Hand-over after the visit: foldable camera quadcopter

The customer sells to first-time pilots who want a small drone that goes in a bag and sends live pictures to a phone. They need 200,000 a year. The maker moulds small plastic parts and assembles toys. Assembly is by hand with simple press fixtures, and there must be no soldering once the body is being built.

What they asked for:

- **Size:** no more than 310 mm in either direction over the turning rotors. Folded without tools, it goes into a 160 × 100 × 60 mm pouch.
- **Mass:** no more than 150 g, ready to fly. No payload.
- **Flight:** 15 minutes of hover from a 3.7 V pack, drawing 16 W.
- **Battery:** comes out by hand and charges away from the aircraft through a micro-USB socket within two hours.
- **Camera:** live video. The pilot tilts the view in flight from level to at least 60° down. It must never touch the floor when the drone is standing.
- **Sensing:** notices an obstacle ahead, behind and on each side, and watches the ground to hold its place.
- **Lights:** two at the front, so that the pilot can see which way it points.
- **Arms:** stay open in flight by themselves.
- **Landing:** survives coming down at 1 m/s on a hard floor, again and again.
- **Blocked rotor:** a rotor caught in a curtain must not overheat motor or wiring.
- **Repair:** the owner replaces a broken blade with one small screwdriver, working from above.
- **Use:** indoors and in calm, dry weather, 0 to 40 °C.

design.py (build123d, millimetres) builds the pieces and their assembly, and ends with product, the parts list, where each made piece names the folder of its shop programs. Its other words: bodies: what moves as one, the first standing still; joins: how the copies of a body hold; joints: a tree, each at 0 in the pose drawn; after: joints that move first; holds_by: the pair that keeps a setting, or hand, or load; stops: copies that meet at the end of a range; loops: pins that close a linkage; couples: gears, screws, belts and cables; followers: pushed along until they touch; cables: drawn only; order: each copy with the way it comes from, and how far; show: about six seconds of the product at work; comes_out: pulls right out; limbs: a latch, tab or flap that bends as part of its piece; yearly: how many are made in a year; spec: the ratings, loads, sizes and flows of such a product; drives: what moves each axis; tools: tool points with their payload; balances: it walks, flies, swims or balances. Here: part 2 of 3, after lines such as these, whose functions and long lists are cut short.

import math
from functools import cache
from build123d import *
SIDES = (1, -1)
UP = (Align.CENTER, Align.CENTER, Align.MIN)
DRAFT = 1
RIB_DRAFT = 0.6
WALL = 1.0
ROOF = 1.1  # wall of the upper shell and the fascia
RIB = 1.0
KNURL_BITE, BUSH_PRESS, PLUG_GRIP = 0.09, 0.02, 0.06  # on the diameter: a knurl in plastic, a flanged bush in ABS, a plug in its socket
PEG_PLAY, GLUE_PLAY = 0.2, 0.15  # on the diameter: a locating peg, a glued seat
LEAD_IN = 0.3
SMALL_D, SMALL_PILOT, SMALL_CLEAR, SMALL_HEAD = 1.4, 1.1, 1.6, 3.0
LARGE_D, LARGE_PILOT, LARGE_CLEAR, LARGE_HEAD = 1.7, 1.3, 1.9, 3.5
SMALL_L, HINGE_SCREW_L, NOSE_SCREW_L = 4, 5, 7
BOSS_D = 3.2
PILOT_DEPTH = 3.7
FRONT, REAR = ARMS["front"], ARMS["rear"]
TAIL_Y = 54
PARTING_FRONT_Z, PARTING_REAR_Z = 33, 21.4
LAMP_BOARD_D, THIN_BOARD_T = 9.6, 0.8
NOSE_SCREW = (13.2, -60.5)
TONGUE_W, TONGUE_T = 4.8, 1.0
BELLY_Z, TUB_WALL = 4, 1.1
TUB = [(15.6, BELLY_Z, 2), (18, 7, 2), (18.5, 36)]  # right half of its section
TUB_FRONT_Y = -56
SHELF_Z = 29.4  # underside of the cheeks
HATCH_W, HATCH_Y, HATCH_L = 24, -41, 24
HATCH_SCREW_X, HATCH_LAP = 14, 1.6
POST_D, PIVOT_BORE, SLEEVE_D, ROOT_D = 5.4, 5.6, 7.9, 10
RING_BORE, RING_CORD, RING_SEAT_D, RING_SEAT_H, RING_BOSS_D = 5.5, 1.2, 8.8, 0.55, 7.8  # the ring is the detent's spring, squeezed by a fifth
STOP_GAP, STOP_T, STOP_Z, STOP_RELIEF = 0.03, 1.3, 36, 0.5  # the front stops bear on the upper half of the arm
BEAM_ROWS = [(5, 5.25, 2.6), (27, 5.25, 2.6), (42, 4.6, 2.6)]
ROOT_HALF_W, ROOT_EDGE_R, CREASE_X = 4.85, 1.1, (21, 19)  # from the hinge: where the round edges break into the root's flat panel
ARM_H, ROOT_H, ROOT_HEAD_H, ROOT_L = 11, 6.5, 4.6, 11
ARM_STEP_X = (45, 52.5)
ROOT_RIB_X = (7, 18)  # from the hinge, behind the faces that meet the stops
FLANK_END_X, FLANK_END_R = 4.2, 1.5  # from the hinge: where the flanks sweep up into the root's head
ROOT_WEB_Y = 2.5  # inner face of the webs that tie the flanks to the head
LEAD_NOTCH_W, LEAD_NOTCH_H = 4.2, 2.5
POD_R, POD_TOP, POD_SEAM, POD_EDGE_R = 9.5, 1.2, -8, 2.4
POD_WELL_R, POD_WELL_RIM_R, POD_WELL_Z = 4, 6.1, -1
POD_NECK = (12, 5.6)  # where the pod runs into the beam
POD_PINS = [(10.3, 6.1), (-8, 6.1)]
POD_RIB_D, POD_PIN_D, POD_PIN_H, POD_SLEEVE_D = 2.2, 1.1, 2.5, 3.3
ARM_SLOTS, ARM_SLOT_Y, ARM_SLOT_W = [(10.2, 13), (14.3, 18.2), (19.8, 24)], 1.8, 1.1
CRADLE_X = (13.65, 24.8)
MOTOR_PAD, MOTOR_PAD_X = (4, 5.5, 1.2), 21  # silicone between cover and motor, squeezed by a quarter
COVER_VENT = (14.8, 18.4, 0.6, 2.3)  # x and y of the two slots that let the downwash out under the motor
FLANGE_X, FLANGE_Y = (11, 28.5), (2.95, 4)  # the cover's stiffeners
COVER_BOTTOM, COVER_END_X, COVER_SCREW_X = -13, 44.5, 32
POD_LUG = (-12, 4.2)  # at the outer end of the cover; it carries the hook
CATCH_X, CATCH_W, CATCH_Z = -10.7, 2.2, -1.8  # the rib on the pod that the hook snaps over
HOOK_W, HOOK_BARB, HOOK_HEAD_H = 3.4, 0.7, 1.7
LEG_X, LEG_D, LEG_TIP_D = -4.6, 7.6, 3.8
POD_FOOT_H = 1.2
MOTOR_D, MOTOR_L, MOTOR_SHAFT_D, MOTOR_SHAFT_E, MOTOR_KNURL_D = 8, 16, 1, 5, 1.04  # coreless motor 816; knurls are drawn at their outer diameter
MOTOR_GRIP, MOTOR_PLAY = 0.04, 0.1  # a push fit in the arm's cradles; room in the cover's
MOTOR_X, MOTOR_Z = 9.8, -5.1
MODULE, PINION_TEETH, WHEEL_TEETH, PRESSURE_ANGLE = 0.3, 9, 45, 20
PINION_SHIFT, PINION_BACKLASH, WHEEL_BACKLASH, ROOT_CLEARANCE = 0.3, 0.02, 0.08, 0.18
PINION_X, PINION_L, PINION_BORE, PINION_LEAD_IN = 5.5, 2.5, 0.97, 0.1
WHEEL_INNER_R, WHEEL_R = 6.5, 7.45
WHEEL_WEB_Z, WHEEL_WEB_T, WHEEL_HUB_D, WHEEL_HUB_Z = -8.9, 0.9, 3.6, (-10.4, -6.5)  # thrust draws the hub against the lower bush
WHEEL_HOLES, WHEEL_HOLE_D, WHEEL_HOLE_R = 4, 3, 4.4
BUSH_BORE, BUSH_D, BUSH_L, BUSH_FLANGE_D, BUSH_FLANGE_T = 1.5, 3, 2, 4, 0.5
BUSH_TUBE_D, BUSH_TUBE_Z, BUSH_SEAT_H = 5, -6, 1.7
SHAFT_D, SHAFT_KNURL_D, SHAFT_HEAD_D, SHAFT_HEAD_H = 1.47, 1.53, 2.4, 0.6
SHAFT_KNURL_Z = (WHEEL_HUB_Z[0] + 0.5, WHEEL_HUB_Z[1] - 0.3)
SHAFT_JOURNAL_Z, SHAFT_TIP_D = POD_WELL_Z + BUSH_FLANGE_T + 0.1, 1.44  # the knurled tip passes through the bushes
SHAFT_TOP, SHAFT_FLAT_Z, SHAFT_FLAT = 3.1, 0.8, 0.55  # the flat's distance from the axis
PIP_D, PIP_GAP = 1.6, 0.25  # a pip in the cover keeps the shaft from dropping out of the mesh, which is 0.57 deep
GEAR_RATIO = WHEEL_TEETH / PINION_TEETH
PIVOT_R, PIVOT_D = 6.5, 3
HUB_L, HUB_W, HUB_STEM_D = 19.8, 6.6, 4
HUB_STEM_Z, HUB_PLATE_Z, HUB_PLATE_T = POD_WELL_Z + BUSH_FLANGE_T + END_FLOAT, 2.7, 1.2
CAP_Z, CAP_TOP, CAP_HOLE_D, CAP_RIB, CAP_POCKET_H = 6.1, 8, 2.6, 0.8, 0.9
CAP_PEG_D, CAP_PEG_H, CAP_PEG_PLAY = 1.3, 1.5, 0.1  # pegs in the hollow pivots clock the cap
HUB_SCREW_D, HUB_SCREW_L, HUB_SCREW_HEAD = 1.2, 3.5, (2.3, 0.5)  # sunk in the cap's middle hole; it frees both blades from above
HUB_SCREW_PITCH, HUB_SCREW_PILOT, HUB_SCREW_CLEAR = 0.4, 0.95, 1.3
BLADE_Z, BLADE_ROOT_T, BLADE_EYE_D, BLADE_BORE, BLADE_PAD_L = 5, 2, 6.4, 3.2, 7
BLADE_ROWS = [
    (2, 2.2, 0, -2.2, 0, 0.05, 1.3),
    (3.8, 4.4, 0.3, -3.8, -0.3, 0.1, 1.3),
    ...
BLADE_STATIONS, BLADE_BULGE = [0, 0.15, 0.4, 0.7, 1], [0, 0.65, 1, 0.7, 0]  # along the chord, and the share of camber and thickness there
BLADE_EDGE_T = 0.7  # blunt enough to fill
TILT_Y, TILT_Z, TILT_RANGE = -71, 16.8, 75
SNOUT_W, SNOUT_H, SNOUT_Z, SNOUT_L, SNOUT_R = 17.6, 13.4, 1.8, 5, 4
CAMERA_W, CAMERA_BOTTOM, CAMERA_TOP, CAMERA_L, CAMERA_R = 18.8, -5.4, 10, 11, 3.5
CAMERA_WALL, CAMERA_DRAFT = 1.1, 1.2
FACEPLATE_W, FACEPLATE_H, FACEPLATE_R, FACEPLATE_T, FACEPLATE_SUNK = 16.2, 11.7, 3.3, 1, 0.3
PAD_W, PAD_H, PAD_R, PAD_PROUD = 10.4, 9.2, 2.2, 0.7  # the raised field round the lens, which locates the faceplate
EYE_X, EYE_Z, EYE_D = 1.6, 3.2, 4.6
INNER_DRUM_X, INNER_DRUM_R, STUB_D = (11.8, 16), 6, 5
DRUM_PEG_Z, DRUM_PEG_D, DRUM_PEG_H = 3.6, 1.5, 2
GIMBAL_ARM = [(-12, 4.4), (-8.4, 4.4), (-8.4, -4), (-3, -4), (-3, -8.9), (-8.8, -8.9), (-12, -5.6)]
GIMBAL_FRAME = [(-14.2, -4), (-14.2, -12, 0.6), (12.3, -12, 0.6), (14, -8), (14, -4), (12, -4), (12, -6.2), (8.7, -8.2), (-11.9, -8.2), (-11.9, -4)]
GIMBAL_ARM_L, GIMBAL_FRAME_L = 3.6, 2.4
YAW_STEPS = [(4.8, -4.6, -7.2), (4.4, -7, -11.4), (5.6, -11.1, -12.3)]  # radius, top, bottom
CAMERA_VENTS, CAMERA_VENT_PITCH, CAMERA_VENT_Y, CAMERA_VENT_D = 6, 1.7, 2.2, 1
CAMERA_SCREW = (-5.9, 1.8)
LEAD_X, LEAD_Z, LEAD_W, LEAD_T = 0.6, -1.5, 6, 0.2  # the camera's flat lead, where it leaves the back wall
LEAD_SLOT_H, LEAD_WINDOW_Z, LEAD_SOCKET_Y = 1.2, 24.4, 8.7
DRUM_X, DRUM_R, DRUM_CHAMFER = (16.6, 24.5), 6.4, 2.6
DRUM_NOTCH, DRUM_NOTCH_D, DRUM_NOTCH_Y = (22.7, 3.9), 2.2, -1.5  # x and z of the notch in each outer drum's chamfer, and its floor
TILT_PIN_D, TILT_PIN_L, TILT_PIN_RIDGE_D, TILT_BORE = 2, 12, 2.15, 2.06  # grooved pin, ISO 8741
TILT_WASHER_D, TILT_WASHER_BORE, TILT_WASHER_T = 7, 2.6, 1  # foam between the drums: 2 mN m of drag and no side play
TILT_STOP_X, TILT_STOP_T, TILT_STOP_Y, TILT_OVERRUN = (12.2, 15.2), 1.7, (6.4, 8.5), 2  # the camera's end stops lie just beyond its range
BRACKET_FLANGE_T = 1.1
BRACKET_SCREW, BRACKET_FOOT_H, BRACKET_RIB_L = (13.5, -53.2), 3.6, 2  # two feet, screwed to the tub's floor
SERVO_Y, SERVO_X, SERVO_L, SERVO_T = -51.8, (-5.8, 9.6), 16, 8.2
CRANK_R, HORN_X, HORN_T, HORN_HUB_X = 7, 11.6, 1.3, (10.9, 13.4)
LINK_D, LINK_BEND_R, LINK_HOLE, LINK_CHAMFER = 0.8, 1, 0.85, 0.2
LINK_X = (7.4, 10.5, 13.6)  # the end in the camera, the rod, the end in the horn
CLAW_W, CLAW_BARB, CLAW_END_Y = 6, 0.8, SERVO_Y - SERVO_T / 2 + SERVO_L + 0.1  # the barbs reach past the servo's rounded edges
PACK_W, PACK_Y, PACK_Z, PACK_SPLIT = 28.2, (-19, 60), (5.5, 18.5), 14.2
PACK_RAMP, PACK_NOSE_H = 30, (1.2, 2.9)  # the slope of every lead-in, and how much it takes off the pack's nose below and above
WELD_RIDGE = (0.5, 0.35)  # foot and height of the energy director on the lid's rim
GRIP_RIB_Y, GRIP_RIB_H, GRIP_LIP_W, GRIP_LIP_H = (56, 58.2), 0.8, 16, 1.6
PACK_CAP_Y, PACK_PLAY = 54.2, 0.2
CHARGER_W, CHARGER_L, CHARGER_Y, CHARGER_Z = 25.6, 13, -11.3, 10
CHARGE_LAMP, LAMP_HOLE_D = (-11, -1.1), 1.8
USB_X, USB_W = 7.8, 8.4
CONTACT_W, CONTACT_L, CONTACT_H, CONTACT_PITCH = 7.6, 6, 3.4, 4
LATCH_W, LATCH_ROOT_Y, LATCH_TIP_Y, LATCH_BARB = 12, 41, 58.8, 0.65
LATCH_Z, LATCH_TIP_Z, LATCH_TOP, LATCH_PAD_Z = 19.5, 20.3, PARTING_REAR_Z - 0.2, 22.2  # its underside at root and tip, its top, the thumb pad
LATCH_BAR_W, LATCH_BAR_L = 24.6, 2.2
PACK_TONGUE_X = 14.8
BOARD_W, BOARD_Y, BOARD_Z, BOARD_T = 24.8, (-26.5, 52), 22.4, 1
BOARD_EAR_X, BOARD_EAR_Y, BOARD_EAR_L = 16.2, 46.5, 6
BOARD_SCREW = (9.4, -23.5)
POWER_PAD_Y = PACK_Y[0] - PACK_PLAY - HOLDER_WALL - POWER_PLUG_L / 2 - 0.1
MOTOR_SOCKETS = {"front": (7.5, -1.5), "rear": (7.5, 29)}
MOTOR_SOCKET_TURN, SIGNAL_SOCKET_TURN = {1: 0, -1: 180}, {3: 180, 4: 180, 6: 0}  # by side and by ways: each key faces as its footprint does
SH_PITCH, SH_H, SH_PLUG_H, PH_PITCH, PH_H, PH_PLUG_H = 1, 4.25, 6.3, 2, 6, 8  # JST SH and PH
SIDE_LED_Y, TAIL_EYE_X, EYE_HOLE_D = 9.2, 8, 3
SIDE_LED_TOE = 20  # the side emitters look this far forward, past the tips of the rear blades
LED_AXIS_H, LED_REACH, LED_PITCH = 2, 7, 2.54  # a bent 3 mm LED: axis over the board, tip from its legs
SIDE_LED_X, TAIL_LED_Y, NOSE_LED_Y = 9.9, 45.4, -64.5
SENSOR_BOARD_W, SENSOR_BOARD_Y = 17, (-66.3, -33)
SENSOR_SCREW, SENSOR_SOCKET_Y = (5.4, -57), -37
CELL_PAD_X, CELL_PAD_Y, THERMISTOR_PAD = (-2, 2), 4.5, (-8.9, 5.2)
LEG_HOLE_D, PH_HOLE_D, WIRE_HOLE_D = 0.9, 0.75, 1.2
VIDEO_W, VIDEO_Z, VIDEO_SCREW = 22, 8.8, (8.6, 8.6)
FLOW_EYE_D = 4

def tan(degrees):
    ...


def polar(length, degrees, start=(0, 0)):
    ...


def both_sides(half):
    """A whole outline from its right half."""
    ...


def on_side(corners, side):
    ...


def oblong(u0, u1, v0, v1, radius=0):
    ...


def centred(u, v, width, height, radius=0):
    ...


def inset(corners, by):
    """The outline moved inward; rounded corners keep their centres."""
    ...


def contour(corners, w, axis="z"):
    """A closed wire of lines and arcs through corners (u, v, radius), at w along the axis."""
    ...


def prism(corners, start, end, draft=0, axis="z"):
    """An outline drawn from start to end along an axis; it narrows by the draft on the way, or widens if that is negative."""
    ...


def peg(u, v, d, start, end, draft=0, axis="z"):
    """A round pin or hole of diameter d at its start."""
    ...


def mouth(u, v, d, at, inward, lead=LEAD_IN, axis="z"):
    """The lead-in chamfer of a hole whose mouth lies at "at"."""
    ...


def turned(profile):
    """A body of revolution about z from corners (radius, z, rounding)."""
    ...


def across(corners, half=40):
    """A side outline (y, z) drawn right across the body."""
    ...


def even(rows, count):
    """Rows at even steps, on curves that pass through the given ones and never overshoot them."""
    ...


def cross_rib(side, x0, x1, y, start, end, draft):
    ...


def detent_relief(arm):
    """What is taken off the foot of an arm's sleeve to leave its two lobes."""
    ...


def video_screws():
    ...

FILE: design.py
def make_belly_cover():
    with BuildPart() as cover:
        add(prism(centred(0, HATCH_Y, 2 * HATCH_SCREW_X + 3.6, HATCH_L + 2 * HATCH_LAP, 2.5), BELLY_Z, BELLY_Z - WALL, DRAFT))
        add(prism(centred(0, HATCH_Y, HATCH_W - 0.3, HATCH_L - 0.3, 1.9), BELLY_Z, BELLY_Z + WALL, 5))
        add(prism(centred(0, HATCH_Y, HATCH_W - 2.3, HATCH_L - 2.3, 0.9), BELLY_Z, BELLY_Z + WALL + 0.1), mode=Mode.SUBTRACT)
        add([peg(x, y, BOSS_D, VIDEO_Z, BELLY_Z, -DRAFT) for x, y in video_screws()])
        add([peg(x, y, SMALL_PILOT, VIDEO_Z, VIDEO_Z - PILOT_DEPTH - 0.2) for x, y in video_screws()], mode=Mode.SUBTRACT)
        with BuildSketch(Plane.XY.offset(BELLY_Z + 0.1)):
            with Locations((0, HATCH_Y)):
                Circle(FLOW_EYE_D / 2 + 0.5)
                with GridLocations(2 * HATCH_SCREW_X, 0, 2, 1):
                    Circle(SMALL_CLEAR / 2)
                with GridLocations(13, 2.8, 2, 4):
                    SlotOverall(5, 1.3)
            with Locations(*[(side * BRACKET_SCREW[0], BRACKET_SCREW[1]) for side in SIDES]):  # room for the heads of the bracket's screws
                Circle(SMALL_HEAD / 2 + 0.1)
            with Locations(*[(side * (BRACKET_SCREW[0] + 2), BRACKET_SCREW[1] - 0.4) for side in SIDES]):
                Rectangle(4, 4)
        extrude(amount=-2, mode=Mode.SUBTRACT)
    return cover.part


# ---------------------------------------------------------------- arms and rotors


def beam_slope(arm):
    return arm["rise"] / (arm["length"] - ROOT_L - BEAM_ROWS[1][0])


def beam_top(arm, x):
    """The arm's top is level over the motor and at the root, and slopes between them."""
    return -min(max(x - BEAM_ROWS[1][0], 0) * beam_slope(arm), arm["rise"])


def beam(arm, wall=0):
    """The arm's channel, open below."""
    rows = [*BEAM_ROWS, (arm["length"] - CREASE_X[0], ROOT_HALF_W, BEAM_ROWS[-1][2])]
    rows += [(arm["length"] - short, ROOT_HALF_W, ROOT_EDGE_R) for short in (CREASE_X[1], ROOT_L, 2 * bool(wall))]
    sections = []
    for x, half, radius in rows:
        top = beam_top(arm, x)
        sections.append(contour(inset(both_sides([(half - ARM_H * tan(DRAFT), top, radius), (half + 3 * tan(DRAFT), top - ARM_H - 3)]), wall), x, "x"))
    return Solid.make_loft(sections, ruled=True)


def pod(wall=0):
    r, top = POD_R - wall, POD_TOP - wall
    well = [(0, POD_WELL_Z - wall), (POD_WELL_R + wall / 2, POD_WELL_Z - wall), (POD_WELL_RIM_R + wall / 2, top, 0.8 - wall / 2)]
    return turned([*well, (r - 0.45, top, POD_EDGE_R - wall), (r, POD_SEAM), (r, POD_SEAM - wall - 0.5), (0, POD_SEAM - wall - 0.5)])


def pod_neck():
    return [(3.4, -POD_R + 0.8), (POD_NECK[0], -POD_NECK[1], 0.6), (POD_NECK[0], POD_NECK[1], 0.6), (3.4, POD_R - 0.8)]


def pod_pins():
    return [(x, side * y) for x, y in POD_PINS for side in SIDES]


def arm_underside(arm):
    """The arm's lower edge as x and z, from outside the pod to beyond the hinge."""
    step, length, sole, head = POD_NECK[0] + 0.15, arm["length"], -arm["rise"] - ROOT_H, -arm["rise"] - ROOT_HEAD_H
    knee = (ARM_STEP_X[0], beam_top(arm, ARM_STEP_X[0]) - ARM_H)
    return [(-40, POD_SEAM), (step, POD_SEAM), (step + 0.1, -ARM_H), knee, (ARM_STEP_X[1], sole), (length - FLANK_END_X - 0.1, sole), (length - FLANK_END_X, head, FLANK_END_R), (length + 30, head)]


def motor_seat(x0, x1):
    """The motor's room, open toward the cover, whose pad presses the can into its crown."""
    r = (MOTOR_D - MOTOR_GRIP) / 2
    return peg(0, MOTOR_Z, 2 * r, x0, x1, axis="x") + prism(both_sides([(r - 0.005, MOTOR_Z), (r + 0.08, -ARM_H - 1)]), x0, x1, axis="x")


def root_rib(arm, x):
    """A bulkhead behind a face that meets a stop, notched for the motor's leads."""
    foot = beam_top(arm, x) - ROOT_H + 0.1
    notch = prism(both_sides([(LEAD_NOTCH_W / 2, foot + LEAD_NOTCH_H, 0.8), (LEAD_NOTCH_W / 2 + 0.2, foot - 1)]), x - 2, x + 2, axis="x")
    return (prism(centred(x, 0, STOP_T, 12), foot, 0, -DRAFT) & beam(arm, WALL / 2)) - notch


def root_web(arm, side):
    """It thickens a flank from the last bulkhead to the head, over the motor's leads, and carries the arm's bending into the hinge."""
    plan = oblong(arm["length"] - ROOT_RIB_X[0], arm["length"] - 1, side * ROOT_WEB_Y, side * 6)
    return prism(plan, -arm["rise"] - ROOT_HEAD_H, 0, -DRAFT) & beam(arm, WALL / 2)


def arm_piece(sizes):
    length, root = sizes["length"], -sizes["rise"]
    behind_bulkhead = prism([(MOTOR_X - 0.4, -20), (MOTOR_X, 0), (length, 0), (length, -20)], -10, 10, axis="y")
    with BuildPart() as arm:
        add([beam(sizes), pod()])
        add(prism(pod_neck(), POD_SEAM - 0.5, -2.2, 3))
        add(prism(oblong(CATCH_X, WALL - POD_R, -CATCH_W / 2, CATCH_W / 2), POD_SEAM - 0.5, CATCH_Z, RIB_DRAFT))
        add([peg(x, y, POD_RIB_D, POD_SEAM - 0.5, -3, DRAFT) for x, y in pod_pins()])
        add([pod(WALL), beam(sizes, WALL) & behind_bulkhead], mode=Mode.SUBTRACT)
        add(peg(length, 0, ROOT_D, root - ROOT_HEAD_H, root, DRAFT))
        add(prism([*arm_underside(sizes), (length + 30, 10), (-40, 10)], -20, 20, axis="y"), mode=Mode.INTERSECT)
        # inside
        add(peg(length, 0, SLEEVE_D, root - ROOT_H, root - 1, -DRAFT))
        add(peg(0, 0, BUSH_TUBE_D, BUSH_TUBE_Z, POD_WELL_Z - 0.5, -DRAFT))
        add([peg(x, y, POD_PIN_D, POD_SEAM + 0.1, POD_SEAM - POD_PIN_H) for x, y in pod_pins()])
        for x0, x1 in ((CRADLE_X[0] - RIB / 2, CRADLE_X[0] + RIB / 2), (CRADLE_X[1] - RIB / 2, MOTOR_X + MOTOR_L + RIB / 2)):  # the rear cradle runs into the can's end stop
            add((prism(oblong(x0, x1, -6, 6), MOTOR_Z - 1, 0, -DRAFT) & beam(sizes, WALL / 2)) - motor_seat(x0 - 0.5, x1 + 0.5))
        add(prism(centred(MOTOR_X + MOTOR_L + 0.65, 0, RIB, 12), -3.2, 0, -DRAFT) & beam(sizes, WALL / 2))
        add([root_rib(sizes, length - x) for x in ROOT_RIB_X])
        add([root_web(sizes, side) for side in SIDES])
        add(peg(COVER_SCREW_X, 0, BOSS_D, -ARM_H + 2.3, beam_top(sizes, COVER_SCREW_X) - WALL / 2, -DRAFT))
        holes = [prism(both_sides([(1.9, MOTOR_Z + 2.1, 1.5), (2.05, POD_SEAM - 1)]), POD_R - 2.5, MOTOR_X + 0.5, axis="x")]
        holes.append(peg(0, 0, BUSH_D - 0.4, BUSH_TUBE_Z, POD_TOP, DRAFT))
        for z, way in ((BUSH_TUBE_Z, 1), (POD_WELL_Z, -1)):
            holes += [peg(0, 0, BUSH_D - BUSH_PRESS, z, z + way * BUSH_SEAT_H), mouth(0, 0, BUSH_D - BUSH_PRESS, z, way, 0.2)]
        holes += [peg(length, 0, PIVOT_BORE + 0.06, root - ROOT_H, root, RIB_DRAFT), mouth(length, 0, PIVOT_BORE, root - ROOT_H, 1, 0.2), peg(length, 0, RING_SEAT_D, root - RING_SEAT_H, root + 0.1), detent_relief(sizes)]
        holes.append(peg(COVER_SCREW_X, 0, SMALL_PILOT + 0.05, -ARM_H, -ARM_H + 3.3 + PILOT_DEPTH, RIB_DRAFT))
        holes += [prism(oblong(x0, x1, side * ARM_SLOT_Y - ARM_SLOT_W / 2, side * ARM_SLOT_Y + ARM_SLOT_W / 2, 0.3), -WALL - 0.4, 1) for x0, x1 in ARM_SLOTS for side in SIDES]
        add(holes, mode=Mode.SUBTRACT)
    return arm.part


def make_front_arm():
    return arm_piece(FRONT)


def make_rear_arm():
    return arm_piece(REAR)


def cover_well():
    return peg(COVER_SCREW_X, 0, SMALL_HEAD, -ARM_H + 1.3, -ARM_H - 1, -DRAFT)


def leg(wall=0):
    tip = 2 * wall - FRONT["top"] - FRONT["rise"]
    return Pos(LEG_X, 0) * turned([(0, COVER_BOTTOM + 0.5 + wall), (LEG_D / 2 - wall, COVER_BOTTOM + 0.5 + wall), (LEG_TIP_D / 2 - wall, tip, 0.6), (0, tip)])


def cover_hook():
    """The hook as a full body, with its lead-in."""
    barb, top, back = CATCH_X + HOOK_BARB, CATCH_Z + HOOK_HEAD_H, POD_LUG[0] + 0.1
    side_view = [(barb, POD_SEAM - 0.3), (barb, CATCH_Z + 0.4), (CATCH_X - 0.2, top), (back + 0.15, top), (back, POD_SEAM - 0.3)]
    return prism(side_view, -HOOK_W, HOOK_W, axis="y") & prism(centred(CATCH_X, 0, 6, HOOK_W), POD_SEAM - 0.3, top + 0.1, RIB_DRAFT)


def hook_window():
    """The slot through the lug, by which the steel reaches the underside of the barb."""
    return prism(oblong(CATCH_X - 0.05, CATCH_X + 1, -HOOK_W / 2 - 0.1, HOOK_W / 2 + 0.1), CATCH_Z + 0.1, COVER_BOTTOM - 1, -RIB_DRAFT)


def pod_cover(with_leg):
    strip = [(x, half - WALL - 0.15) for x, half, _ in BEAM_ROWS[1:3]]
    strip = [(POD_NECK[0] - 1, strip[0][1]), *strip, (COVER_END_X, strip[1][1], 1)]
    lug_x, lug_y = POD_LUG
    with BuildPart() as cover:
        add(turned([(0, POD_SEAM), (POD_R + 0.1, POD_SEAM), (POD_R, COVER_BOTTOM, 1), (0, COVER_BOTTOM)]))
        add(prism(pod_neck(), POD_SEAM, -ARM_H - 0.8, DRAFT))
        add(prism([(-5, -lug_y - 3), (-5, lug_y + 3), (lug_x, lug_y, 3), (lug_x, -lug_y, 3)], POD_SEAM, COVER_BOTTOM + 0.4, DRAFT))
        add([peg(x, y, POD_SLEEVE_D, POD_SEAM, COVER_BOTTOM + 0.8, DRAFT) for x, y in pod_pins()])
        add(prism([*strip, *((c[0], -c[1], *c[2:]) for c in reversed(strip))], -ARM_H + WALL, -ARM_H, DRAFT))
        add(leg() if with_leg else peg(LEG_X, 0, 2.4, COVER_BOTTOM + 0.1, COVER_BOTTOM - POD_FOOT_H, 15))
        add(cover_hook())
        # inside
        add([prism(oblong(*FLANGE_X, side * FLANGE_Y[0], side * FLANGE_Y[1]), POD_SEAM, -ARM_H + 0.5, -DRAFT) for side in SIDES])
        add([prism(centred(x, 0, RIB, sum(FLANGE_Y)), POD_SEAM, -ARM_H + 0.5, -DRAFT) for x in CRADLE_X])
        add(prism(oblong(FLANGE_X[1] - 0.5, COVER_SCREW_X + SMALL_HEAD / 2 + WALL, -sum(FLANGE_Y) / 2, sum(FLANGE_Y) / 2), -ARM_H + 2.3, -ARM_H + 0.5, -DRAFT))
        holes = [turned([(0, COVER_BOTTOM + ROOF), (POD_R - ROOF, COVER_BOTTOM + ROOF, 0.5), (POD_R - WALL, POD_SEAM + 1), (0, POD_SEAM + 1)]), peg(0, MOTOR_Z, MOTOR_D + 2 * MOTOR_PLAY, MOTOR_X - 0.1, CRADLE_X[1] + 1, axis="x")]
        holes += [peg(x, y, POD_PIN_D + PEG_PLAY, POD_SEAM + 1, POD_SEAM - POD_PIN_H - 0.4) for x, y in pod_pins()]
        holes += [mouth(x, y, POD_PIN_D + PEG_PLAY, POD_SEAM, -1) for x, y in pod_pins()]
        holes += [cover_well(), peg(COVER_SCREW_X, 0, SMALL_CLEAR, -ARM_H, MOTOR_Z), hook_window()]
        holes += [prism(oblong(*COVER_VENT[:2], side * COVER_VENT[2], side * COVER_VENT[3], 0.5), -ARM_H - 0.5, -ARM_H + WALL + 0.1) for side in SIDES]
        add(holes + [leg(WALL)] * with_leg, mode=Mode.SUBTRACT)
        add(peg(0, 0, PIP_D, WHEEL_HUB_Z[0] - SHAFT_HEAD_H - PIP_GAP, COVER_BOTTOM + ROOF - 0.1, -10))
    return cover.part


def make_front_pod_cover():
    return pod_cover(True)


def make_rear_pod_cover():
    return pod_cover(False)


def pinion_half_tooth(radius):
    """Half the angle that a pinion tooth spans at a radius, and the pressure angle there."""
    alpha, pitch = math.radians(PRESSURE_ANGLE), MODULE * PINION_TEETH / 2
    local = math.acos(min(pitch * math.cos(alpha) / radius, 1))
    return MODULE * (math.pi / 2 + 2 * PINION_SHIFT * math.tan(alpha)) / (2 * pitch) + math.tan(alpha) - alpha - math.tan(local) + local, local


def make_pinion():
    pitch = MODULE * PINION_TEETH / 2
    root, base, tip = pitch + MODULE * (PINION_SHIFT - 1.25), pitch * math.cos(math.radians(PRESSURE_ANGLE)), pitch + MODULE * (PINION_SHIFT + 1)
    flank = [(r, math.degrees(pinion_half_tooth(r)[0] - PINION_BACKLASH / (2 * pitch))) for r in (base, (base + tip) / 2, tip)]
    with BuildPart() as pinion:
        with BuildSketch():
            with BuildLine():
                for k in range(PINION_TEETH):
                    at = 360 * k / PINION_TEETH
                    for side in SIDES:
                        ThreePointArc(*[polar(r, at + side * half) for r, half in flank])
                        Line(polar(root, at + side * flank[0][1]), polar(base, at + side * flank[0][1]))
                    ThreePointArc(polar(tip, at - flank[2][1]), polar(tip, at), polar(tip, at + flank[2][1]))
                    CenterArc((0, 0), root, at + flank[0][1], 360 / PINION_TEETH - 2 * flank[0][1])
            make_face()
            Circle(PINION_BORE / 2, mode=Mode.SUBTRACT)
        extrude(amount=PINION_L)
        add(mouth(0, 0, PINION_BORE, 0, 1, PINION_LEAD_IN), mode=Mode.SUBTRACT)
    return pinion.part


def make_crown_wheel():
    pitch = MODULE * (PINION_TEETH / 2 + PINION_SHIFT)
    top, flank_end = pitch - 0.9 * MODULE, pitch + MODULE  # depths under the motor's axis
    root = flank_end + ROOT_CLEARANCE
    sections = []
    for radius in (WHEEL_INNER_R + 0.05, (WHEEL_INNER_R + WHEEL_R) / 2, WHEEL_R - 0.05):
        rolling = radius / GEAR_RATIO
        half_angle, local = pinion_half_tooth(rolling)
        half = math.pi * radius / WHEEL_TEETH - half_angle * rolling - WHEEL_BACKLASH / 2
        flank = [(half + (depth - rolling) * math.tan(local), MOTOR_Z - depth) for depth in (top, flank_end)]
        sections.append(contour(both_sides([*flank, (flank[1][0] + 0.01, MOTOR_Z - root - 0.02)]), radius, "x"))
    with BuildPart() as wheel:
        with BuildSketch(Plane.XY.offset(WHEEL_WEB_Z)):
            Circle(WHEEL_R)
        extrude(amount=MOTOR_Z - root - WHEEL_WEB_Z)
        with BuildSketch(Plane.XY.offset(WHEEL_WEB_Z + WHEEL_WEB_T)):
            Circle(WHEEL_INNER_R)
        extrude(amount=2, mode=Mode.SUBTRACT)
        add([peg(0, 0, WHEEL_HUB_D, WHEEL_WEB_Z, z, DRAFT) for z in WHEEL_HUB_Z])
        with PolarLocations(0, WHEEL_TEETH, 180 / WHEEL_TEETH):
            add(Solid.make_loft(sections, ruled=True))
        Hole((SHAFT_KNURL_D - KNURL_BITE) / 2, 12)
        add(mouth(0, 0, SHAFT_KNURL_D - KNURL_BITE, WHEEL_HUB_Z[0], 1, 0.2), mode=Mode.SUBTRACT)
        with PolarLocations(WHEEL_HOLE_R, WHEEL_HOLES):
            Hole(WHEEL_HOLE_D / 2, 12)
    return wheel.part


def shaft_profile(journal_d=SHAFT_D):
    under, knurl_end = WHEEL_HUB_Z[0], SHAFT_KNURL_Z[1]
    head = [(0, under - SHAFT_HEAD_H), (SHAFT_HEAD_D / 2 - 0.2, under - SHAFT_HEAD_H), (SHAFT_HEAD_D / 2, under - SHAFT_HEAD_H + 0.2), (SHAFT_HEAD_D / 2, under), (SHAFT_KNURL_D / 2, under)]
    step = [(SHAFT_KNURL_D / 2, knurl_end), (journal_d / 2, knurl_end)] if journal_d < SHAFT_KNURL_D else []
    tip = [(journal_d / 2, SHAFT_JOURNAL_Z), (SHAFT_TIP_D / 2, SHAFT_JOURNAL_Z + 0.1), (SHAFT_TIP_D / 2, SHAFT_TOP - 0.3), (SHAFT_TIP_D / 2 - 0.17, SHAFT_TOP), (0, SHAFT_TOP)]
    return head + step + tip


def make_rotor_shaft():
    with BuildPart() as shaft:
        add(turned(shaft_profile()))
        add(prism(oblong(SHAFT_FLAT, 2, -2, 2), SHAFT_FLAT_Z, SHAFT_TOP + 1), mode=Mode.SUBTRACT)
    return shaft.part


def make_hub():
    bore, plate_top = SHAFT_TIP_D - KNURL_BITE, HUB_PLATE_Z + HUB_PLATE_T
    with BuildPart() as hub:
        with BuildSketch(Plane.XY.offset(HUB_PLATE_Z)):
            SlotOverall(HUB_L, HUB_W)
        extrude(amount=HUB_PLATE_T)
        with BuildSketch(Plane.XY.offset(plate_top)):  # the blades' pivots
            with GridLocations(2 * PIVOT_R, 0, 2, 1):
                Circle(PIVOT_D / 2)
        extrude(amount=CAP_Z - plate_top)
        chamfer(hub.edges().group_by(Axis.Z)[-1], LEAD_IN / 2)
        add([peg(0, 0, HUB_STEM_D, HUB_PLATE_Z, z, DRAFT) for z in (HUB_STEM_Z, CAP_Z)])
        with BuildSketch(Plane.XY.offset(HUB_STEM_Z)):
            Circle(bore / 2)
        extrude(amount=SHAFT_FLAT_Z + 0.3 - HUB_STEM_Z, mode=Mode.SUBTRACT)
        with BuildSketch(Plane.XY.offset(HUB_STEM_Z)):  # D-hole for the shaft's flat
            Circle(bore / 2)
            with Locations((SHAFT_FLAT + 1, 0)):
                Rectangle(2, 2, mode=Mode.SUBTRACT)
        extrude(amount=SHAFT_TOP + 0.3 - HUB_STEM_Z, mode=Mode.SUBTRACT)
        holes = [mouth(0, 0, bore, HUB_STEM_Z, 1), peg(0, 0, HUB_SCREW_PILOT, SHAFT_TOP, CAP_Z)]
        for side in SIDES:
            holes += [peg(side * PIVOT_R, 0, CAP_PEG_D + CAP_PEG_PLAY, HUB_PLATE_Z, CAP_Z), mouth(side * PIVOT_R, 0, CAP_PEG_D + CAP_PEG_PLAY, CAP_Z, -1, LEAD_IN / 2)]
        add(holes, mode=Mode.SUBTRACT)
    return hub.part

def make_hub_cap():
    with BuildPart() as cap:
        with BuildSketch(Plane.XY.offset(CAP_Z)):
            SlotOverall(HUB_L, HUB_W)
        extrude(amount=CAP_TOP - CAP_Z)
        fillet(cap.edges().group_by(Axis.Z)[-1], 0.3)
        with BuildSketch(Plane.XY.offset(CAP_TOP)):  # pockets between the ribs
            SlotOverall(HUB_L - 2 * CAP_RIB, HUB_W - 2 * CAP_RIB)
            Rectangle(HUB_L, CAP_RIB, mode=Mode.SUBTRACT)
            Rectangle(CAP_RIB, HUB_W, mode=Mode.SUBTRACT)
            Circle(CAP_HOLE_D / 2 + CAP_RIB, mode=Mode.SUBTRACT)
            with GridLocations(2 * PIVOT_R, 0, 2, 1):
                Rectangle(CAP_RIB, HUB_W, mode=Mode.SUBTRACT)
        extrude(amount=-CAP_POCKET_H, mode=Mode.SUBTRACT)
        add([peg(side * PIVOT_R, 0, CAP_PEG_D, CAP_Z, CAP_Z - CAP_PEG_H) for side in SIDES])
        chamfer(cap.edges().group_by(Axis.Z)[0], LEAD_IN / 2)
        with Locations((0, 0, CAP_TOP)):
            CounterBoreHole(HUB_SCREW_CLEAR / 2, CAP_HOLE_D / 2, CAP_POCKET_H)
    return cap.part


def blade_line(row, lift=0):
    """Points of a blade section from the leading to the trailing edge: its middle line, or its upper (1) or lower (-1) face."""
    x, lead_y, lead_z, trail_y, trail_z, camber, thickness = row
    points = []
    for t, bulge in zip(BLADE_STATIONS, BLADE_BULGE):
        half = (BLADE_EDGE_T + (thickness - BLADE_EDGE_T) * bulge) / 2
        points.append(Vector(x, lead_y + (trail_y - lead_y) * t, lead_z + (trail_z - lead_z) * t + camber * bulge + lift * half))
    return points


def blade_rows():
    return even(BLADE_ROWS, 33)


@cache
def make_blade_ccw():
    sections = []
    for row in blade_rows():
        upper, lower = blade_line(row, 1), blade_line(row, -1)
        faces = [Edge.make_spline(points, parameters=BLADE_STATIONS) for points in (upper, lower)]
        sections.append(Wire([faces[0], Edge.make_line(upper[-1], lower[-1]), faces[1], Edge.make_line(lower[0], upper[0])]))
    with BuildPart() as blade:
        add(Solid.make_loft(sections))
        with BuildSketch():
            Circle(BLADE_EYE_D / 2)
            Polygon((0.5, -BLADE_EYE_D / 2 + 0.1), (BLADE_PAD_L - 3, -2.6), (BLADE_PAD_L, -0.6), (BLADE_PAD_L, 0.6), (BLADE_PAD_L - 3, 2.6), (0.5, BLADE_EYE_D / 2 - 0.1), align=None)
        extrude(amount=BLADE_ROOT_T / 2, both=True)
        Hole(BLADE_BORE / 2, 2)
    return blade.part


def make_blade_cw():
    with BuildPart() as blade:
        add(make_blade_ccw())
        mirror(about=Plane.XZ, mode=Mode.REPLACE)
    return blade.part


# ---------------------------------------------------------------- camera


def camera_slab(corners, depth):
    """A drafted block that stands on the plane where the camera's halves meet."""
    return prism(corners, 0, depth, CAMERA_DRAFT, "y")


def camera_section(wall=0):
    return inset(oblong(-CAMERA_W / 2, CAMERA_W / 2, CAMERA_BOTTOM, CAMERA_TOP, CAMERA_R), wall)


def camera_box(wall=0):
    side_view = inset([(-3, -12), (CAMERA_L, -12), (CAMERA_L, CAMERA_TOP + 1.2, 5), (-3, CAMERA_TOP + 1.2)], wall)
    return camera_slab(camera_section(wall), CAMERA_L + 1) & across(side_view)


def gimbal_half(way):
    """Inner drums, frame and yaw barrel of the imitation gimbal, on one side of the parting."""
    parts = [camera_slab(GIMBAL_FRAME, way * GIMBAL_FRAME_L), peg(0, 0, STUB_D, -INNER_DRUM_X[0] - 1, INNER_DRUM_X[0] + 1, axis="x") & camera_slab(centred(0, 0, 40, 8), way * 4)]
    for side in SIDES:
        parts.append(peg(0, 0, 2 * INNER_DRUM_R, side * 10, side * 18, axis="x") & camera_slab(on_side(oblong(*INNER_DRUM_X, -8, 8), side), way * 7))
    for radius, top, bottom in YAW_STEPS:
        parts.append(peg(0, 0, 2 * radius, top + 1, bottom - 1) & camera_slab(oblong(-8, 8, bottom, top), way * 7))
    return parts


def gimbal_hollows(way):
    hollows = [camera_slab(oblong(-2.9, 2.9, YAW_STEPS[2][2] + 1.2, CAMERA_BOTTOM - 0.6, 0.5), way * 1.9)]
    hollows += [camera_slab(on_side(oblong(INNER_DRUM_X[0] + 1.1, INNER_DRUM_X[1] - 1.1, -1.9, 1.9, 0.4), side), way * (INNER_DRUM_R - 1.5)) for side in SIDES]
    return hollows + [peg(0, 0, TILT_BORE, side * (DRUM_X[1] - TILT_PIN_L - 0.3), side * DRUM_X[0], axis="x") for side in SIDES]


def drum_pegs():
    return [(side * sum(INNER_DRUM_X) / 2, z) for side in SIDES for z in (DRUM_PEG_Z, -DRUM_PEG_Z)]


def faceplate_seat():
    return prism(centred(0, SNOUT_Z, FACEPLATE_W + 0.2, FACEPLATE_H + 0.2, FACEPLATE_R + 0.1), FACEPLATE_SUNK - SNOUT_L, -SNOUT_L - 1, axis="y")


def make_camera_front():
    snout, floor = centred(0, SNOUT_Z, SNOUT_W, SNOUT_H, SNOUT_R), FACEPLATE_SUNK + CAMERA_WALL - SNOUT_L
    with BuildPart() as front:
        add([camera_slab(snout, -SNOUT_L), camera_slab(camera_section(), -WALL), camera_slab(GIMBAL_ARM, -GIMBAL_ARM_L), *gimbal_half(-1)])
        add([camera_slab(inset(snout, CAMERA_WALL), floor), faceplate_seat(), *gimbal_hollows(-1)], mode=Mode.SUBTRACT)
        add(prism(centred(EYE_X, SNOUT_Z, PAD_W, PAD_H, PAD_R), floor - CAMERA_WALL, floor - CAMERA_WALL - PAD_PROUD, DRAFT, "y"))
        add(peg(*CAMERA_SCREW, BOSS_D + 0.8, 0, floor - 0.2, -DRAFT, "y"))
        holes = [peg(*CAMERA_SCREW, SMALL_PILOT, 0, floor, axis="y"), peg(EYE_X, EYE_Z, EYE_D + 0.2, floor, -SNOUT_L - PAD_PROUD, axis="y")]
        for x, z in drum_pegs():
            holes += [peg(x, z, DRUM_PEG_D, 0, -DRUM_PEG_H - 0.5, axis="y"), mouth(x, z, DRUM_PEG_D, 0, -1, axis="y")]
        add(holes, mode=Mode.SUBTRACT)
    return front.part


def crank():
    """The link's pin as y and z from its axis, with the camera level: square to the link in mid travel."""
    return polar(CRANK_R, 90 - TILT_RANGE / 2)


def camera_side_holes(length=2):
    """The link's hole, then the vents in the top."""
    inner_x, inner_z = CAMERA_W / 2 - CAMERA_WALL - 0.4, CAMERA_TOP - CAMERA_WALL - 0.3
    vents = [peg((k - (CAMERA_VENTS - 1) / 2) * CAMERA_VENT_PITCH, CAMERA_VENT_Y, CAMERA_VENT_D, inner_z, inner_z + length) for k in range(CAMERA_VENTS)]
    return [peg(*crank(), LINK_HOLE, inner_x, inner_x + length, axis="x"), *vents]


def camera_well():
    return peg(*CAMERA_SCREW, SMALL_HEAD, WALL, CAMERA_L + 1, -RIB_DRAFT, "y")


def lead_slot(z, y):
    """The way for the camera's flat lead through a wall at y."""
    return prism(centred(LEAD_X, z, LEAD_W + 1, LEAD_SLOT_H, 0.5), y - 1.5, y + 1.5, axis="y")


def tilt_lug_z():
    """The underside of the bracket's lugs, from the tilt axis: the gimbal's frame meets it when the camera looks down."""
    angle = math.radians(TILT_RANGE + TILT_OVERRUN)
    return (GIMBAL_FRAME_L - TILT_STOP_Y[0] * math.cos(angle)) / math.sin(angle)


def tilt_teeth():
    """On the inner drums; they land on top of the lugs when the camera is pushed above level."""
    z = tilt_lug_z() + TILT_STOP_T + TILT_STOP_Y[1] * tan(TILT_OVERRUN)
    return [prism(on_side(oblong(*TILT_STOP_X, z, z + TILT_STOP_T), side), TILT_STOP_Y[1], 3, -RIB_DRAFT, "y") for side in SIDES]


def make_camera_back():
    with BuildPart() as back:
        add([camera_box(), *gimbal_half(1), *tilt_teeth()])
        add([camera_box(CAMERA_WALL), *gimbal_hollows(1)], mode=Mode.SUBTRACT)
        add(peg(*CAMERA_SCREW, SMALL_HEAD + 2, 0, CAMERA_L - 0.5, -RIB_DRAFT, "y"))
        add([peg(x, z, DRUM_PEG_D - PEG_PLAY, 0, -DRUM_PEG_H, axis="y") for x, z in drum_pegs()])
        add([camera_well(), peg(*CAMERA_SCREW, SMALL_CLEAR, 0, 2, axis="y"), lead_slot(LEAD_Z, CAMERA_L), *camera_side_holes()], mode=Mode.SUBTRACT)
    return back.part


def make_faceplate():
    with BuildPart() as plate:
        with BuildSketch():
            RectangleRounded(FACEPLATE_W, FACEPLATE_H, FACEPLATE_R)
            with Locations((EYE_X, 0)):
                RectangleRounded(PAD_W + 0.2, PAD_H + 0.2, PAD_R + 0.1, mode=Mode.SUBTRACT)
        extrude(amount=FACEPLATE_T)
    return plate.part


def drum(side, wall=0):
    """An outer drum with the arm that carries it."""
    back, (x0, x1) = TUB_FRONT_Y + wall / 4, DRUM_X
    r, flare = DRUM_R - wall, (back - TILT_Y + DRUM_R) * tan(DRAFT)

    def side_view(x, less):
        tip = TILT_Y - r + less
        return contour([(back, TILT_Z - r + less - flare), (back, TILT_Z + r - less + flare), (tip, TILT_Z + r - less, r - less - 0.2), (tip, TILT_Z - r + less, r - less - 0.2)], side * x, "x")

    knee = x1 - DRUM_CHAMFER - 0.4 * wall
    body = Solid.make_loft([side_view(x0 - 1, 0), side_view(knee, 0), side_view(knee + 3, 3)], ruled=True)
    plan = inset(on_side([(x0 + 0.3, TILT_Y - 10), (x1 - 0.05, TILT_Y - 10), (x1 + 0.3, back + 3), (x0 - 0.05, back + 3)], side), wall)
    return body & prism(plan, 0, 40)


def drum_notch(side, wall=0):
    return peg(side * DRUM_NOTCH[0], TILT_Z + DRUM_NOTCH[1], DRUM_NOTCH_D + 2 * wall, TILT_Y + DRUM_NOTCH_Y + wall, TILT_Y - DRUM_R - 1, -DRAFT, "y")


def foot_pins(below=0.2):
    """The pilot holes in the bracket's feet."""
    floor = BELLY_Z + TUB_WALL
    return [peg(side * BRACKET_SCREW[0], BRACKET_SCREW[1], SMALL_PILOT, floor + BRACKET_FOOT_H + 0.3, floor - below) for side in SIDES]


def lug_section(side, x0, x1, margin=0):
    z = TILT_Z + tilt_lug_z()
    return on_side(oblong(x0 - margin, x1, z - margin, z + TILT_STOP_T + margin), side)


def lug_window(side):
    """The steel that reaches through the plate to the back of a stop lug, which leaves room for the nose screw's driver."""
    return prism(lug_section(side, TILT_STOP_X[0], TILT_STOP_X[1] + 0.3, 0.05), TILT_Y + TILT_STOP_Y[1], TUB_FRONT_Y + 0.1, -RIB_DRAFT, "y")


def claw_window():
    """The opening in the bracket's plate through which the steel reaches behind the claws' barbs."""
    return prism(centred(sum(SERVO_X) / 2, TILT_Z, CLAW_W + 0.4, SERVO_T + 0.1), CLAW_END_Y, TUB_FRONT_Y - 3, -RIB_DRAFT, "y")


def bracket_pins(length=0.2):
    """The bores for the tilt pins, then the holes for the nose screws."""
    bores = [peg(TILT_Y, TILT_Z, TILT_PIN_D, side * (DRUM_X[0] - 0.3), side * (DRUM_X[1] + length), axis="x") for side in SIDES]
    return bores + [peg(side * NOSE_SCREW[0], NOSE_SCREW[1], LARGE_CLEAR, SHELF_Z - BRACKET_FLANGE_T - 0.3, SHELF_Z + length) for side in SIDES]


def make_camera_bracket():
    back, middle, end = TUB_FRONT_Y, sum(SERVO_X) / 2, CLAW_END_Y
    x, wall_x, floor = BRACKET_SCREW[0], TUB[1][0] - TUB_WALL - 0.15, BELLY_Z + TUB_WALL + 0.03
    with BuildPart() as bracket:
        add(prism(both_sides([*TUB[:2], (TUB[1][0] + 0.4, SHELF_Z)]), back, back - WALL, DRAFT, "y"))
        add([drum(side) for side in SIDES])
        add([drum(side, ROOF) - drum_notch(side, WALL) for side in SIDES] + [drum_notch(side) for side in SIDES], mode=Mode.SUBTRACT)
        for side in SIDES:  # flanges, feet, stop lugs, servo claws and ribs
            foot = [(x - BOSS_D / 2 - 0.2, floor), (x + BOSS_D / 2 - 0.5, floor), (wall_x, floor + 2.6), (wall_x, SHELF_Z - 2), (wall_x - RIB, SHELF_Z - 2), (wall_x - RIB, floor + BRACKET_FOOT_H), (x - BOSS_D / 2 - 0.2, floor + BRACKET_FOOT_H)]
            side_view = [(back - 1, 0), (BRACKET_SCREW[1] + 1.8, 0), (BRACKET_SCREW[1] + 1.8, floor + BRACKET_FOOT_H + 0.2), (back + BRACKET_RIB_L, floor + 2 * BRACKET_FOOT_H), (back + BRACKET_RIB_L, SHELF_Z), (back - 1, SHELF_Z)]
            add(prism(on_side(foot, side), BRACKET_SCREW[1] + 2, back - 0.5, -RIB_DRAFT, "y") & across(side_view))
            add(prism(lug_section(side, TILT_STOP_X[0], DRUM_X[0]), *(TILT_Y + y for y in TILT_STOP_Y), axis="y"))
            add(prism(lug_section(side, TILT_STOP_X[1] + 0.2, DRUM_X[0] + 0.6), TILT_Y + TILT_STOP_Y[0], back - 0.5, -RIB_DRAFT, "y"))
            add(prism(centred(side * NOSE_SCREW[0], SHELF_Z - BRACKET_FLANGE_T / 2 - 0.03, TONGUE_W, BRACKET_FLANGE_T + 0.06), back, NOSE_SCREW[1] - 2.4, RIB_DRAFT, "y"))
            inner, outer = TILT_Z + side * (SERVO_T / 2 + 0.05), TILT_Z + side * (SERVO_T / 2 + 1.2)
            claw = [(back - 0.5, inner), (end, inner), (end, inner - side * CLAW_BARB), (end + 0.4, inner - side * CLAW_BARB), (end + 1.8, inner + side * 0.1), (end + 1.8, outer), (back - 0.5, outer + side * 0.4)]
            add(prism(claw, middle - 5, middle + 5, axis="x") & prism(centred(middle, TILT_Z, CLAW_W + 0.3, 20), back - 0.5, end + 2, RIB_DRAFT, "y"))
        add(prism(centred(SERVO_X[0] - 0.8, TILT_Z, 1.5, SERVO_T), back - 0.5, back + 4, RIB_DRAFT, "y"))
        add(prism(centred(SERVO_X[1] + 0.7, TILT_Z - 3.3, 1.3, 1.8), back - 0.5, back + 1.2, RIB_DRAFT, "y"))
        windows = [prism(oblong(SERVO_X[1] - 0.2, LINK_X[2] + 0.6, TILT_Z + 2, TILT_Z + CRANK_R + 1.9, 0.6), back - 2, back + 1, axis="y"), lead_slot(LEAD_WINDOW_Z, back)]
        add([*windows, claw_window(), *map(lug_window, SIDES), *bracket_pins(), *foot_pins()], mode=Mode.SUBTRACT)
    return bracket.part


def make_tilt_link():  # a pushrod whose ends point opposite ways, so that it is trapped between camera and horn
    span, (camera, rod, horn) = SERVO_Y - TILT_Y, LINK_X
    with BuildPart() as link:
        with BuildLine() as path:
            FilletPolyline((camera, 0), (rod, 0), (rod, span), (horn, span), radius=LINK_BEND_R)
        with BuildSketch(Plane((camera, 0, 0), z_dir=(1, 0, 0))):
            Circle(LINK_D / 2)
        sweep(path=path.line)
        chamfer([end.edge() for end in link.faces().filter_by(GeomType.PLANE)], LINK_CHAMFER)
    return link.part


# ---------------------------------------------------------------- battery


def pack_form(end, wall=0):
    """The battery case from its split to its bottom or top: a sleeve with a ramped nose, and a grip at the tail."""
    way = math.copysign(1, end - PACK_SPLIT)
    grip_end, nose = (LATCH_TOP, end - PACK_NOSE_H[1]) if way > 0 else (BELLY_Z + 0.5, end + PACK_NOSE_H[0])
    ramp = [polar(length, way * PACK_RAMP, (PACK_Y[0], nose)) for length in (-3, 12)]
    side_view = [(ramp[0][0], PACK_SPLIT - 6 * way), *ramp, (PACK_Y[1] + 3, ramp[1][1]), (PACK_Y[1] + 3, PACK_SPLIT - 6 * way)]
    sleeve = prism(inset(oblong(-PACK_W / 2, PACK_W / 2, PACK_Y[0], PACK_Y[1] - 0.3, 1.5), wall), PACK_SPLIT, end - way * wall, DRAFT) & across(inset(side_view, wall))
    return sleeve + prism(inset(oblong(-TUB[1][0], TUB[1][0], PACK_CAP_Y, PACK_Y[1], 1.5), wall), PACK_SPLIT, grip_end - way * wall, DRAFT)


def grip_ribs(end):
    return [prism(centred(side * TUB[1][0], y, 2 * GRIP_RIB_H, RIB + 0.1, 0.4), PACK_SPLIT, end, DRAFT) for side in SIDES for y in GRIP_RIB_Y]


def pack_notches():
    """Mouths of the power socket and the micro-USB socket, side by side."""
    top = CHARGER_Z + THIN_BOARD_T
    return [prism(centred(0.4, PACK_Y[0], CONTACT_W + 1, 2.6), top, PACK_SPLIT + 1, -DRAFT), prism(centred(USB_X, PACK_Y[0], USB_W, 2.6), top - 0.3, PACK_SPLIT + 1, -DRAFT)]


def make_battery_tray():
    floor, inner = PACK_Z[0] + WALL, PACK_W / 2 - WALL
    with BuildPart() as tray:
        add([pack_form(PACK_Z[0]), *grip_ribs(PACK_Z[0] + 1)])
        add(prism(centred(0, GRIP_RIB_Y[1], GRIP_LIP_W, RIB + 0.2, 0.4), BELLY_Z + 1, BELLY_Z + 0.5 - GRIP_LIP_H, DRAFT))  # a finger hooks this lip while the thumb presses the latch
        add(pack_form(PACK_Z[0], WALL), mode=Mode.SUBTRACT)
        for side in SIDES:
            add([cross_rib(side, inner - 1.6, inner + 0.3, CHARGER_Y + y, CHARGER_Z, floor - 0.2, -DRAFT) for y in (-4.5, 4.5)])
        add(prism(centred(0, CHARGER_Y + CHARGER_L / 2 + 0.6, PACK_W - 1.4, RIB), CHARGER_Z + THIN_BOARD_T, floor - 0.2, -DRAFT))
        add(pack_notches(), mode=Mode.SUBTRACT)
    return tray.part


def latch_window(wall=0):
    """The latch's trough through the grip, down to the sleeve's roof, grown by a wall."""
    half = LATCH_W / 2 + 1 + wall
    return prism(oblong(-half, half, LATCH_ROOT_Y, PACK_Y[1] + 1), PACK_Z[1] - wall, PARTING_REAR_Z + 3)


def along_weld(section):
    """A section, inward and upward from the middle of the lid's rim, drawn along both flanks and the tail."""
    x, y = (PACK_W - WALL) / 2, PACK_Y[1] - WALL / 2
    flanks = [prism([(side * (x - u), PACK_SPLIT + v) for u, v in section], PACK_Y[0] + 1.5, PACK_CAP_Y + 0.5, axis="y") for side in SIDES]
    return [*flanks, across([(y - u, PACK_SPLIT + v) for u, v in section], TUB[1][0] - 1.5)]


def weld_ridges():
    """The energy director, as the lid is moulded."""
    foot, height = WELD_RIDGE
    return along_weld([(-foot / 2, 0), (foot / 2, 0), (0, -height)])


def weld_beads():
    """What the energy director becomes: a bead of the same section inside the seam."""
    foot, height = WELD_RIDGE
    return along_weld([(0, 0), (WALL / 2 + height, 0), (WALL / 2, foot), (0, foot)])


def moulded_lid():
    inner, roof, catch = PACK_W / 2 - WALL, PACK_Z[1], TAIL_Y - ROOF - 0.2
    barb, grip_y, grip_l = PARTING_REAR_Z + LATCH_BARB, (PACK_CAP_Y + PACK_Y[1]) / 2, PACK_Y[1] - PACK_CAP_Y - 2 * WALL
    latch = [(LATCH_ROOT_Y - 1, LATCH_Z), (LATCH_ROOT_Y - 1, LATCH_TOP), (catch - 3, LATCH_TOP), (catch - 0.5, barb), (catch, barb), (catch, LATCH_TOP), (TAIL_Y + 0.6, LATCH_TOP), (TAIL_Y + 1.2, LATCH_PAD_Z)]
    latch += [(LATCH_TIP_Y - 1.7, LATCH_PAD_Z), (LATCH_TIP_Y - 1.2, LATCH_PAD_Z + 1), (LATCH_TIP_Y - 0.1, LATCH_PAD_Z + 1, 0.3), (LATCH_TIP_Y, LATCH_TIP_Z), (LATCH_ROOT_Y, LATCH_Z)]
    bar = [(LATCH_ROOT_Y - LATCH_BAR_L - LATCH_TOP + roof - 0.3, roof - 0.3), (LATCH_ROOT_Y - LATCH_BAR_L, LATCH_TOP), (LATCH_ROOT_Y, LATCH_TOP), (LATCH_ROOT_Y, roof - 0.3)]
    with BuildPart() as lid:
        add([pack_form(roof), *grip_ribs(LATCH_TOP - 1)])
        add([pack_form(roof, WALL) - latch_window(WALL), latch_window()], mode=Mode.SUBTRACT)
        add([across(bar, LATCH_BAR_W / 2), across(latch, LATCH_W / 2)])
        add(peg(CHARGE_LAMP[0], CHARGER_Y + CHARGE_LAMP[1], LAMP_HOLE_D, PACK_Z[1] - WALL - 0.1, PACK_Z[1]), mode=Mode.SUBTRACT)
        for side in SIDES:
            add(cross_rib(side, inner - 1.3, inner - 0.15, CHARGER_Y + 4.5, CHARGER_Z + THIN_BOARD_T + 0.05, PACK_Z[1] - 0.5, -RIB_DRAFT))  # it holds the board down and locates the nose
            add(cross_rib(side, inner - 1, inner + 0.3, CHARGER_Y + 4.5, PACK_SPLIT, PACK_Z[1] - 0.5, -RIB_DRAFT))
            add(prism(centred(side * PACK_TONGUE_X, grip_y, RIB, grip_l + WALL), PACK_SPLIT, PARTING_REAR_Z - 0.7, -RIB_DRAFT))  # its tongue locates the tray
            add(prism(centred(side * PACK_TONGUE_X, grip_y, RIB, grip_l - 0.15), PACK_SPLIT, PACK_SPLIT - 1.5))
    return lid.part


def make_battery_lid():
    with BuildPart() as lid:
        add([moulded_lid(), *weld_beads()])
    return lid.part


# ---------------------------------------------------------------- bare boards


def led_places():
    """The emitters of the flight board: where their legs stand, and the way they look."""
    return [(SIDE_LED_X, SIDE_LED_Y, -SIDE_LED_TOE), (-SIDE_LED_X, SIDE_LED_Y, 180 + SIDE_LED_TOE), (TAIL_EYE_X, TAIL_LED_Y, 90)]


def led_holes(x, y, way):
    return [polar(LED_PITCH / 2, way + side * 90, (x, y)) for side in SIDES]


def motor_socket_places():
    return [(side * MOTOR_SOCKETS[name][0], MOTOR_SOCKETS[name][1], MOTOR_SOCKET_TURN[side]) for name, side in STATIONS]


def flight_board_outline():
    half, (y0, y1), ear = BOARD_W / 2, BOARD_Y, BOARD_EAR_L / 2
    return both_sides([(half, y0, 1.5), (half, BOARD_EAR_Y - ear, 1), (BOARD_EAR_X, BOARD_EAR_Y - ear, 1), (BOARD_EAR_X, BOARD_EAR_Y + ear, 1), (half, BOARD_EAR_Y + ear, 1), (half, y1, 1)])


def sensor_board_outline():
    return oblong(-SENSOR_BOARD_W / 2, SENSOR_BOARD_W / 2, *SENSOR_BOARD_Y, 1.5)


def charger_board_outline():
    return centred(0, 0, CHARGER_W, CHARGER_L, 1)


def make_flight_board():
    with BuildPart() as board:
        add(prism(flight_board_outline(), 0, BOARD_T))
        with Locations(*[(side * BOARD_SCREW[0], BOARD_SCREW[1]) for side in SIDES]):
            Hole(SMALL_CLEAR / 2)
        with Locations(*[hole for place in led_places() for hole in led_holes(*place)]):
            Hole(LEG_HOLE_D / 2)
        with Locations(*[(x + side * PH_PITCH / 2, y) for x, y, _ in motor_socket_places() for side in SIDES]):
            Hole(PH_HOLE_D / 2)
        with Locations(*[(side * CONTACT_PITCH / 2, POWER_PAD_Y) for side in SIDES]):
            Hole(WIRE_HOLE_D / 2)
    return board.part


def make_sensor_board():
    with BuildPart() as board:
        add(prism(sensor_board_outline(), 0, THIN_BOARD_T))
        with Locations(*[(side * SENSOR_SCREW[0], SENSOR_SCREW[1]) for side in SIDES]):
            Hole(SMALL_CLEAR / 2)
        with Locations(*led_holes(0, NOSE_LED_Y, -90)):
            Hole(LEG_HOLE_D / 2)
    return board.part


def make_lamp_board():
    with BuildPart() as board:
        with BuildSketch():
            Circle(LAMP_BOARD_D / 2)
        extrude(amount=THIN_BOARD_T)
    return board.part


def make_charger_board():
    with BuildPart() as board:
        add(prism(charger_board_outline(), 0, THIN_BOARD_T))
        with Locations(*[(x, CELL_PAD_Y) for x in CELL_PAD_X]):
            Hole(WIRE_HOLE_D / 2)
        with Locations(THERMISTOR_PAD):
            Hole(PH_HOLE_D / 2)
    return board.part


# ---------------------------------------------------------------- bought parts


def tapping_screw(d, length):
    """Pan head with a cross recess, for plastics."""
    head_r, head_h = 0.95 * d, 0.83 * d
    with BuildPart() as screw:
        add(turned([(0, -length), (0.15, -length), (d / 2, 0.8 * d - length), (d / 2, 0), (head_r, 0), (head_r, head_h, 0.4 * d), (0, head_h)]))
        with BuildSketch(Plane.XY.offset(head_h)):
            Rectangle(d, d / 4)
            Rectangle(d / 4, d)
        extrude(amount=-d / 2, mode=Mode.SUBTRACT)
    return screw.part


def make_small_screw():
    return tapping_screw(SMALL_D, SMALL_L)


def make_hub_screw():
    (head_d, head_h), r = HUB_SCREW_HEAD, HUB_SCREW_D / 2
    with BuildPart() as screw:
        add(turned([(0, -HUB_SCREW_L), (r - 0.2, -HUB_SCREW_L), (r, 0.3 - HUB_SCREW_L), (r, 0), (head_d / 2, 0), (head_d / 2, head_h, 0.2), (0, head_h)]))
        with BuildSketch(Plane.XY.offset(head_h)):
            Rectangle(2 * r, r / 2)
            Rectangle(r / 2, 2 * r)
        extrude(amount=0.1 - head_h, mode=Mode.SUBTRACT)
    return screw.part


def make_hinge_screw():
    return tapping_screw(LARGE_D, HINGE_SCREW_L)


def make_nose_screw():
    return tapping_screw(LARGE_D, NOSE_SCREW_L)


def make_friction_ring():
    with BuildPart() as ring:
        Torus((RING_BORE + RING_CORD) / 2, RING_CORD / 2)
    return ring.part


def make_tilt_pin():
    ridge_r = 0.07 * TILT_PIN_D
    with BuildPart() as pin:
        Cylinder(TILT_PIN_D / 2, TILT_PIN_L, align=UP)
        chamfer(pin.edges().filter_by(GeomType.CIRCLE), 0.2)
        with BuildSketch(Plane.XY.offset(0.3)):  # ridges beside three grooves, over half its length
            for side in SIDES:
                with PolarLocations(TILT_PIN_RIDGE_D / 2 - ridge_r, 3, side * 17):
                    Circle(ridge_r)
        extrude(amount=TILT_PIN_L / 2 - 0.3)
    return pin.part


def make_tilt_washer():
    with BuildPart() as washer:
        Cylinder(TILT_WASHER_D / 2, TILT_WASHER_T, align=UP)
        Hole(TILT_WASHER_BORE / 2)
    return washer.part


def make_motor_pad():
    with BuildPart() as pad:
        Box(*MOTOR_PAD, align=UP)
    return pad.part


def make_bush():
    with BuildPart() as bush:
        Cylinder(BUSH_FLANGE_D / 2, BUSH_FLANGE_T, align=UP)
        with Locations((0, 0, BUSH_FLANGE_T - BUSH_L)):
            Cylinder(BUSH_D / 2, BUSH_L, align=UP)
        chamfer(bush.edges().sort_by(Axis.Z)[0], 0.1)
        Hole(BUSH_BORE / 2)
    return bush.part
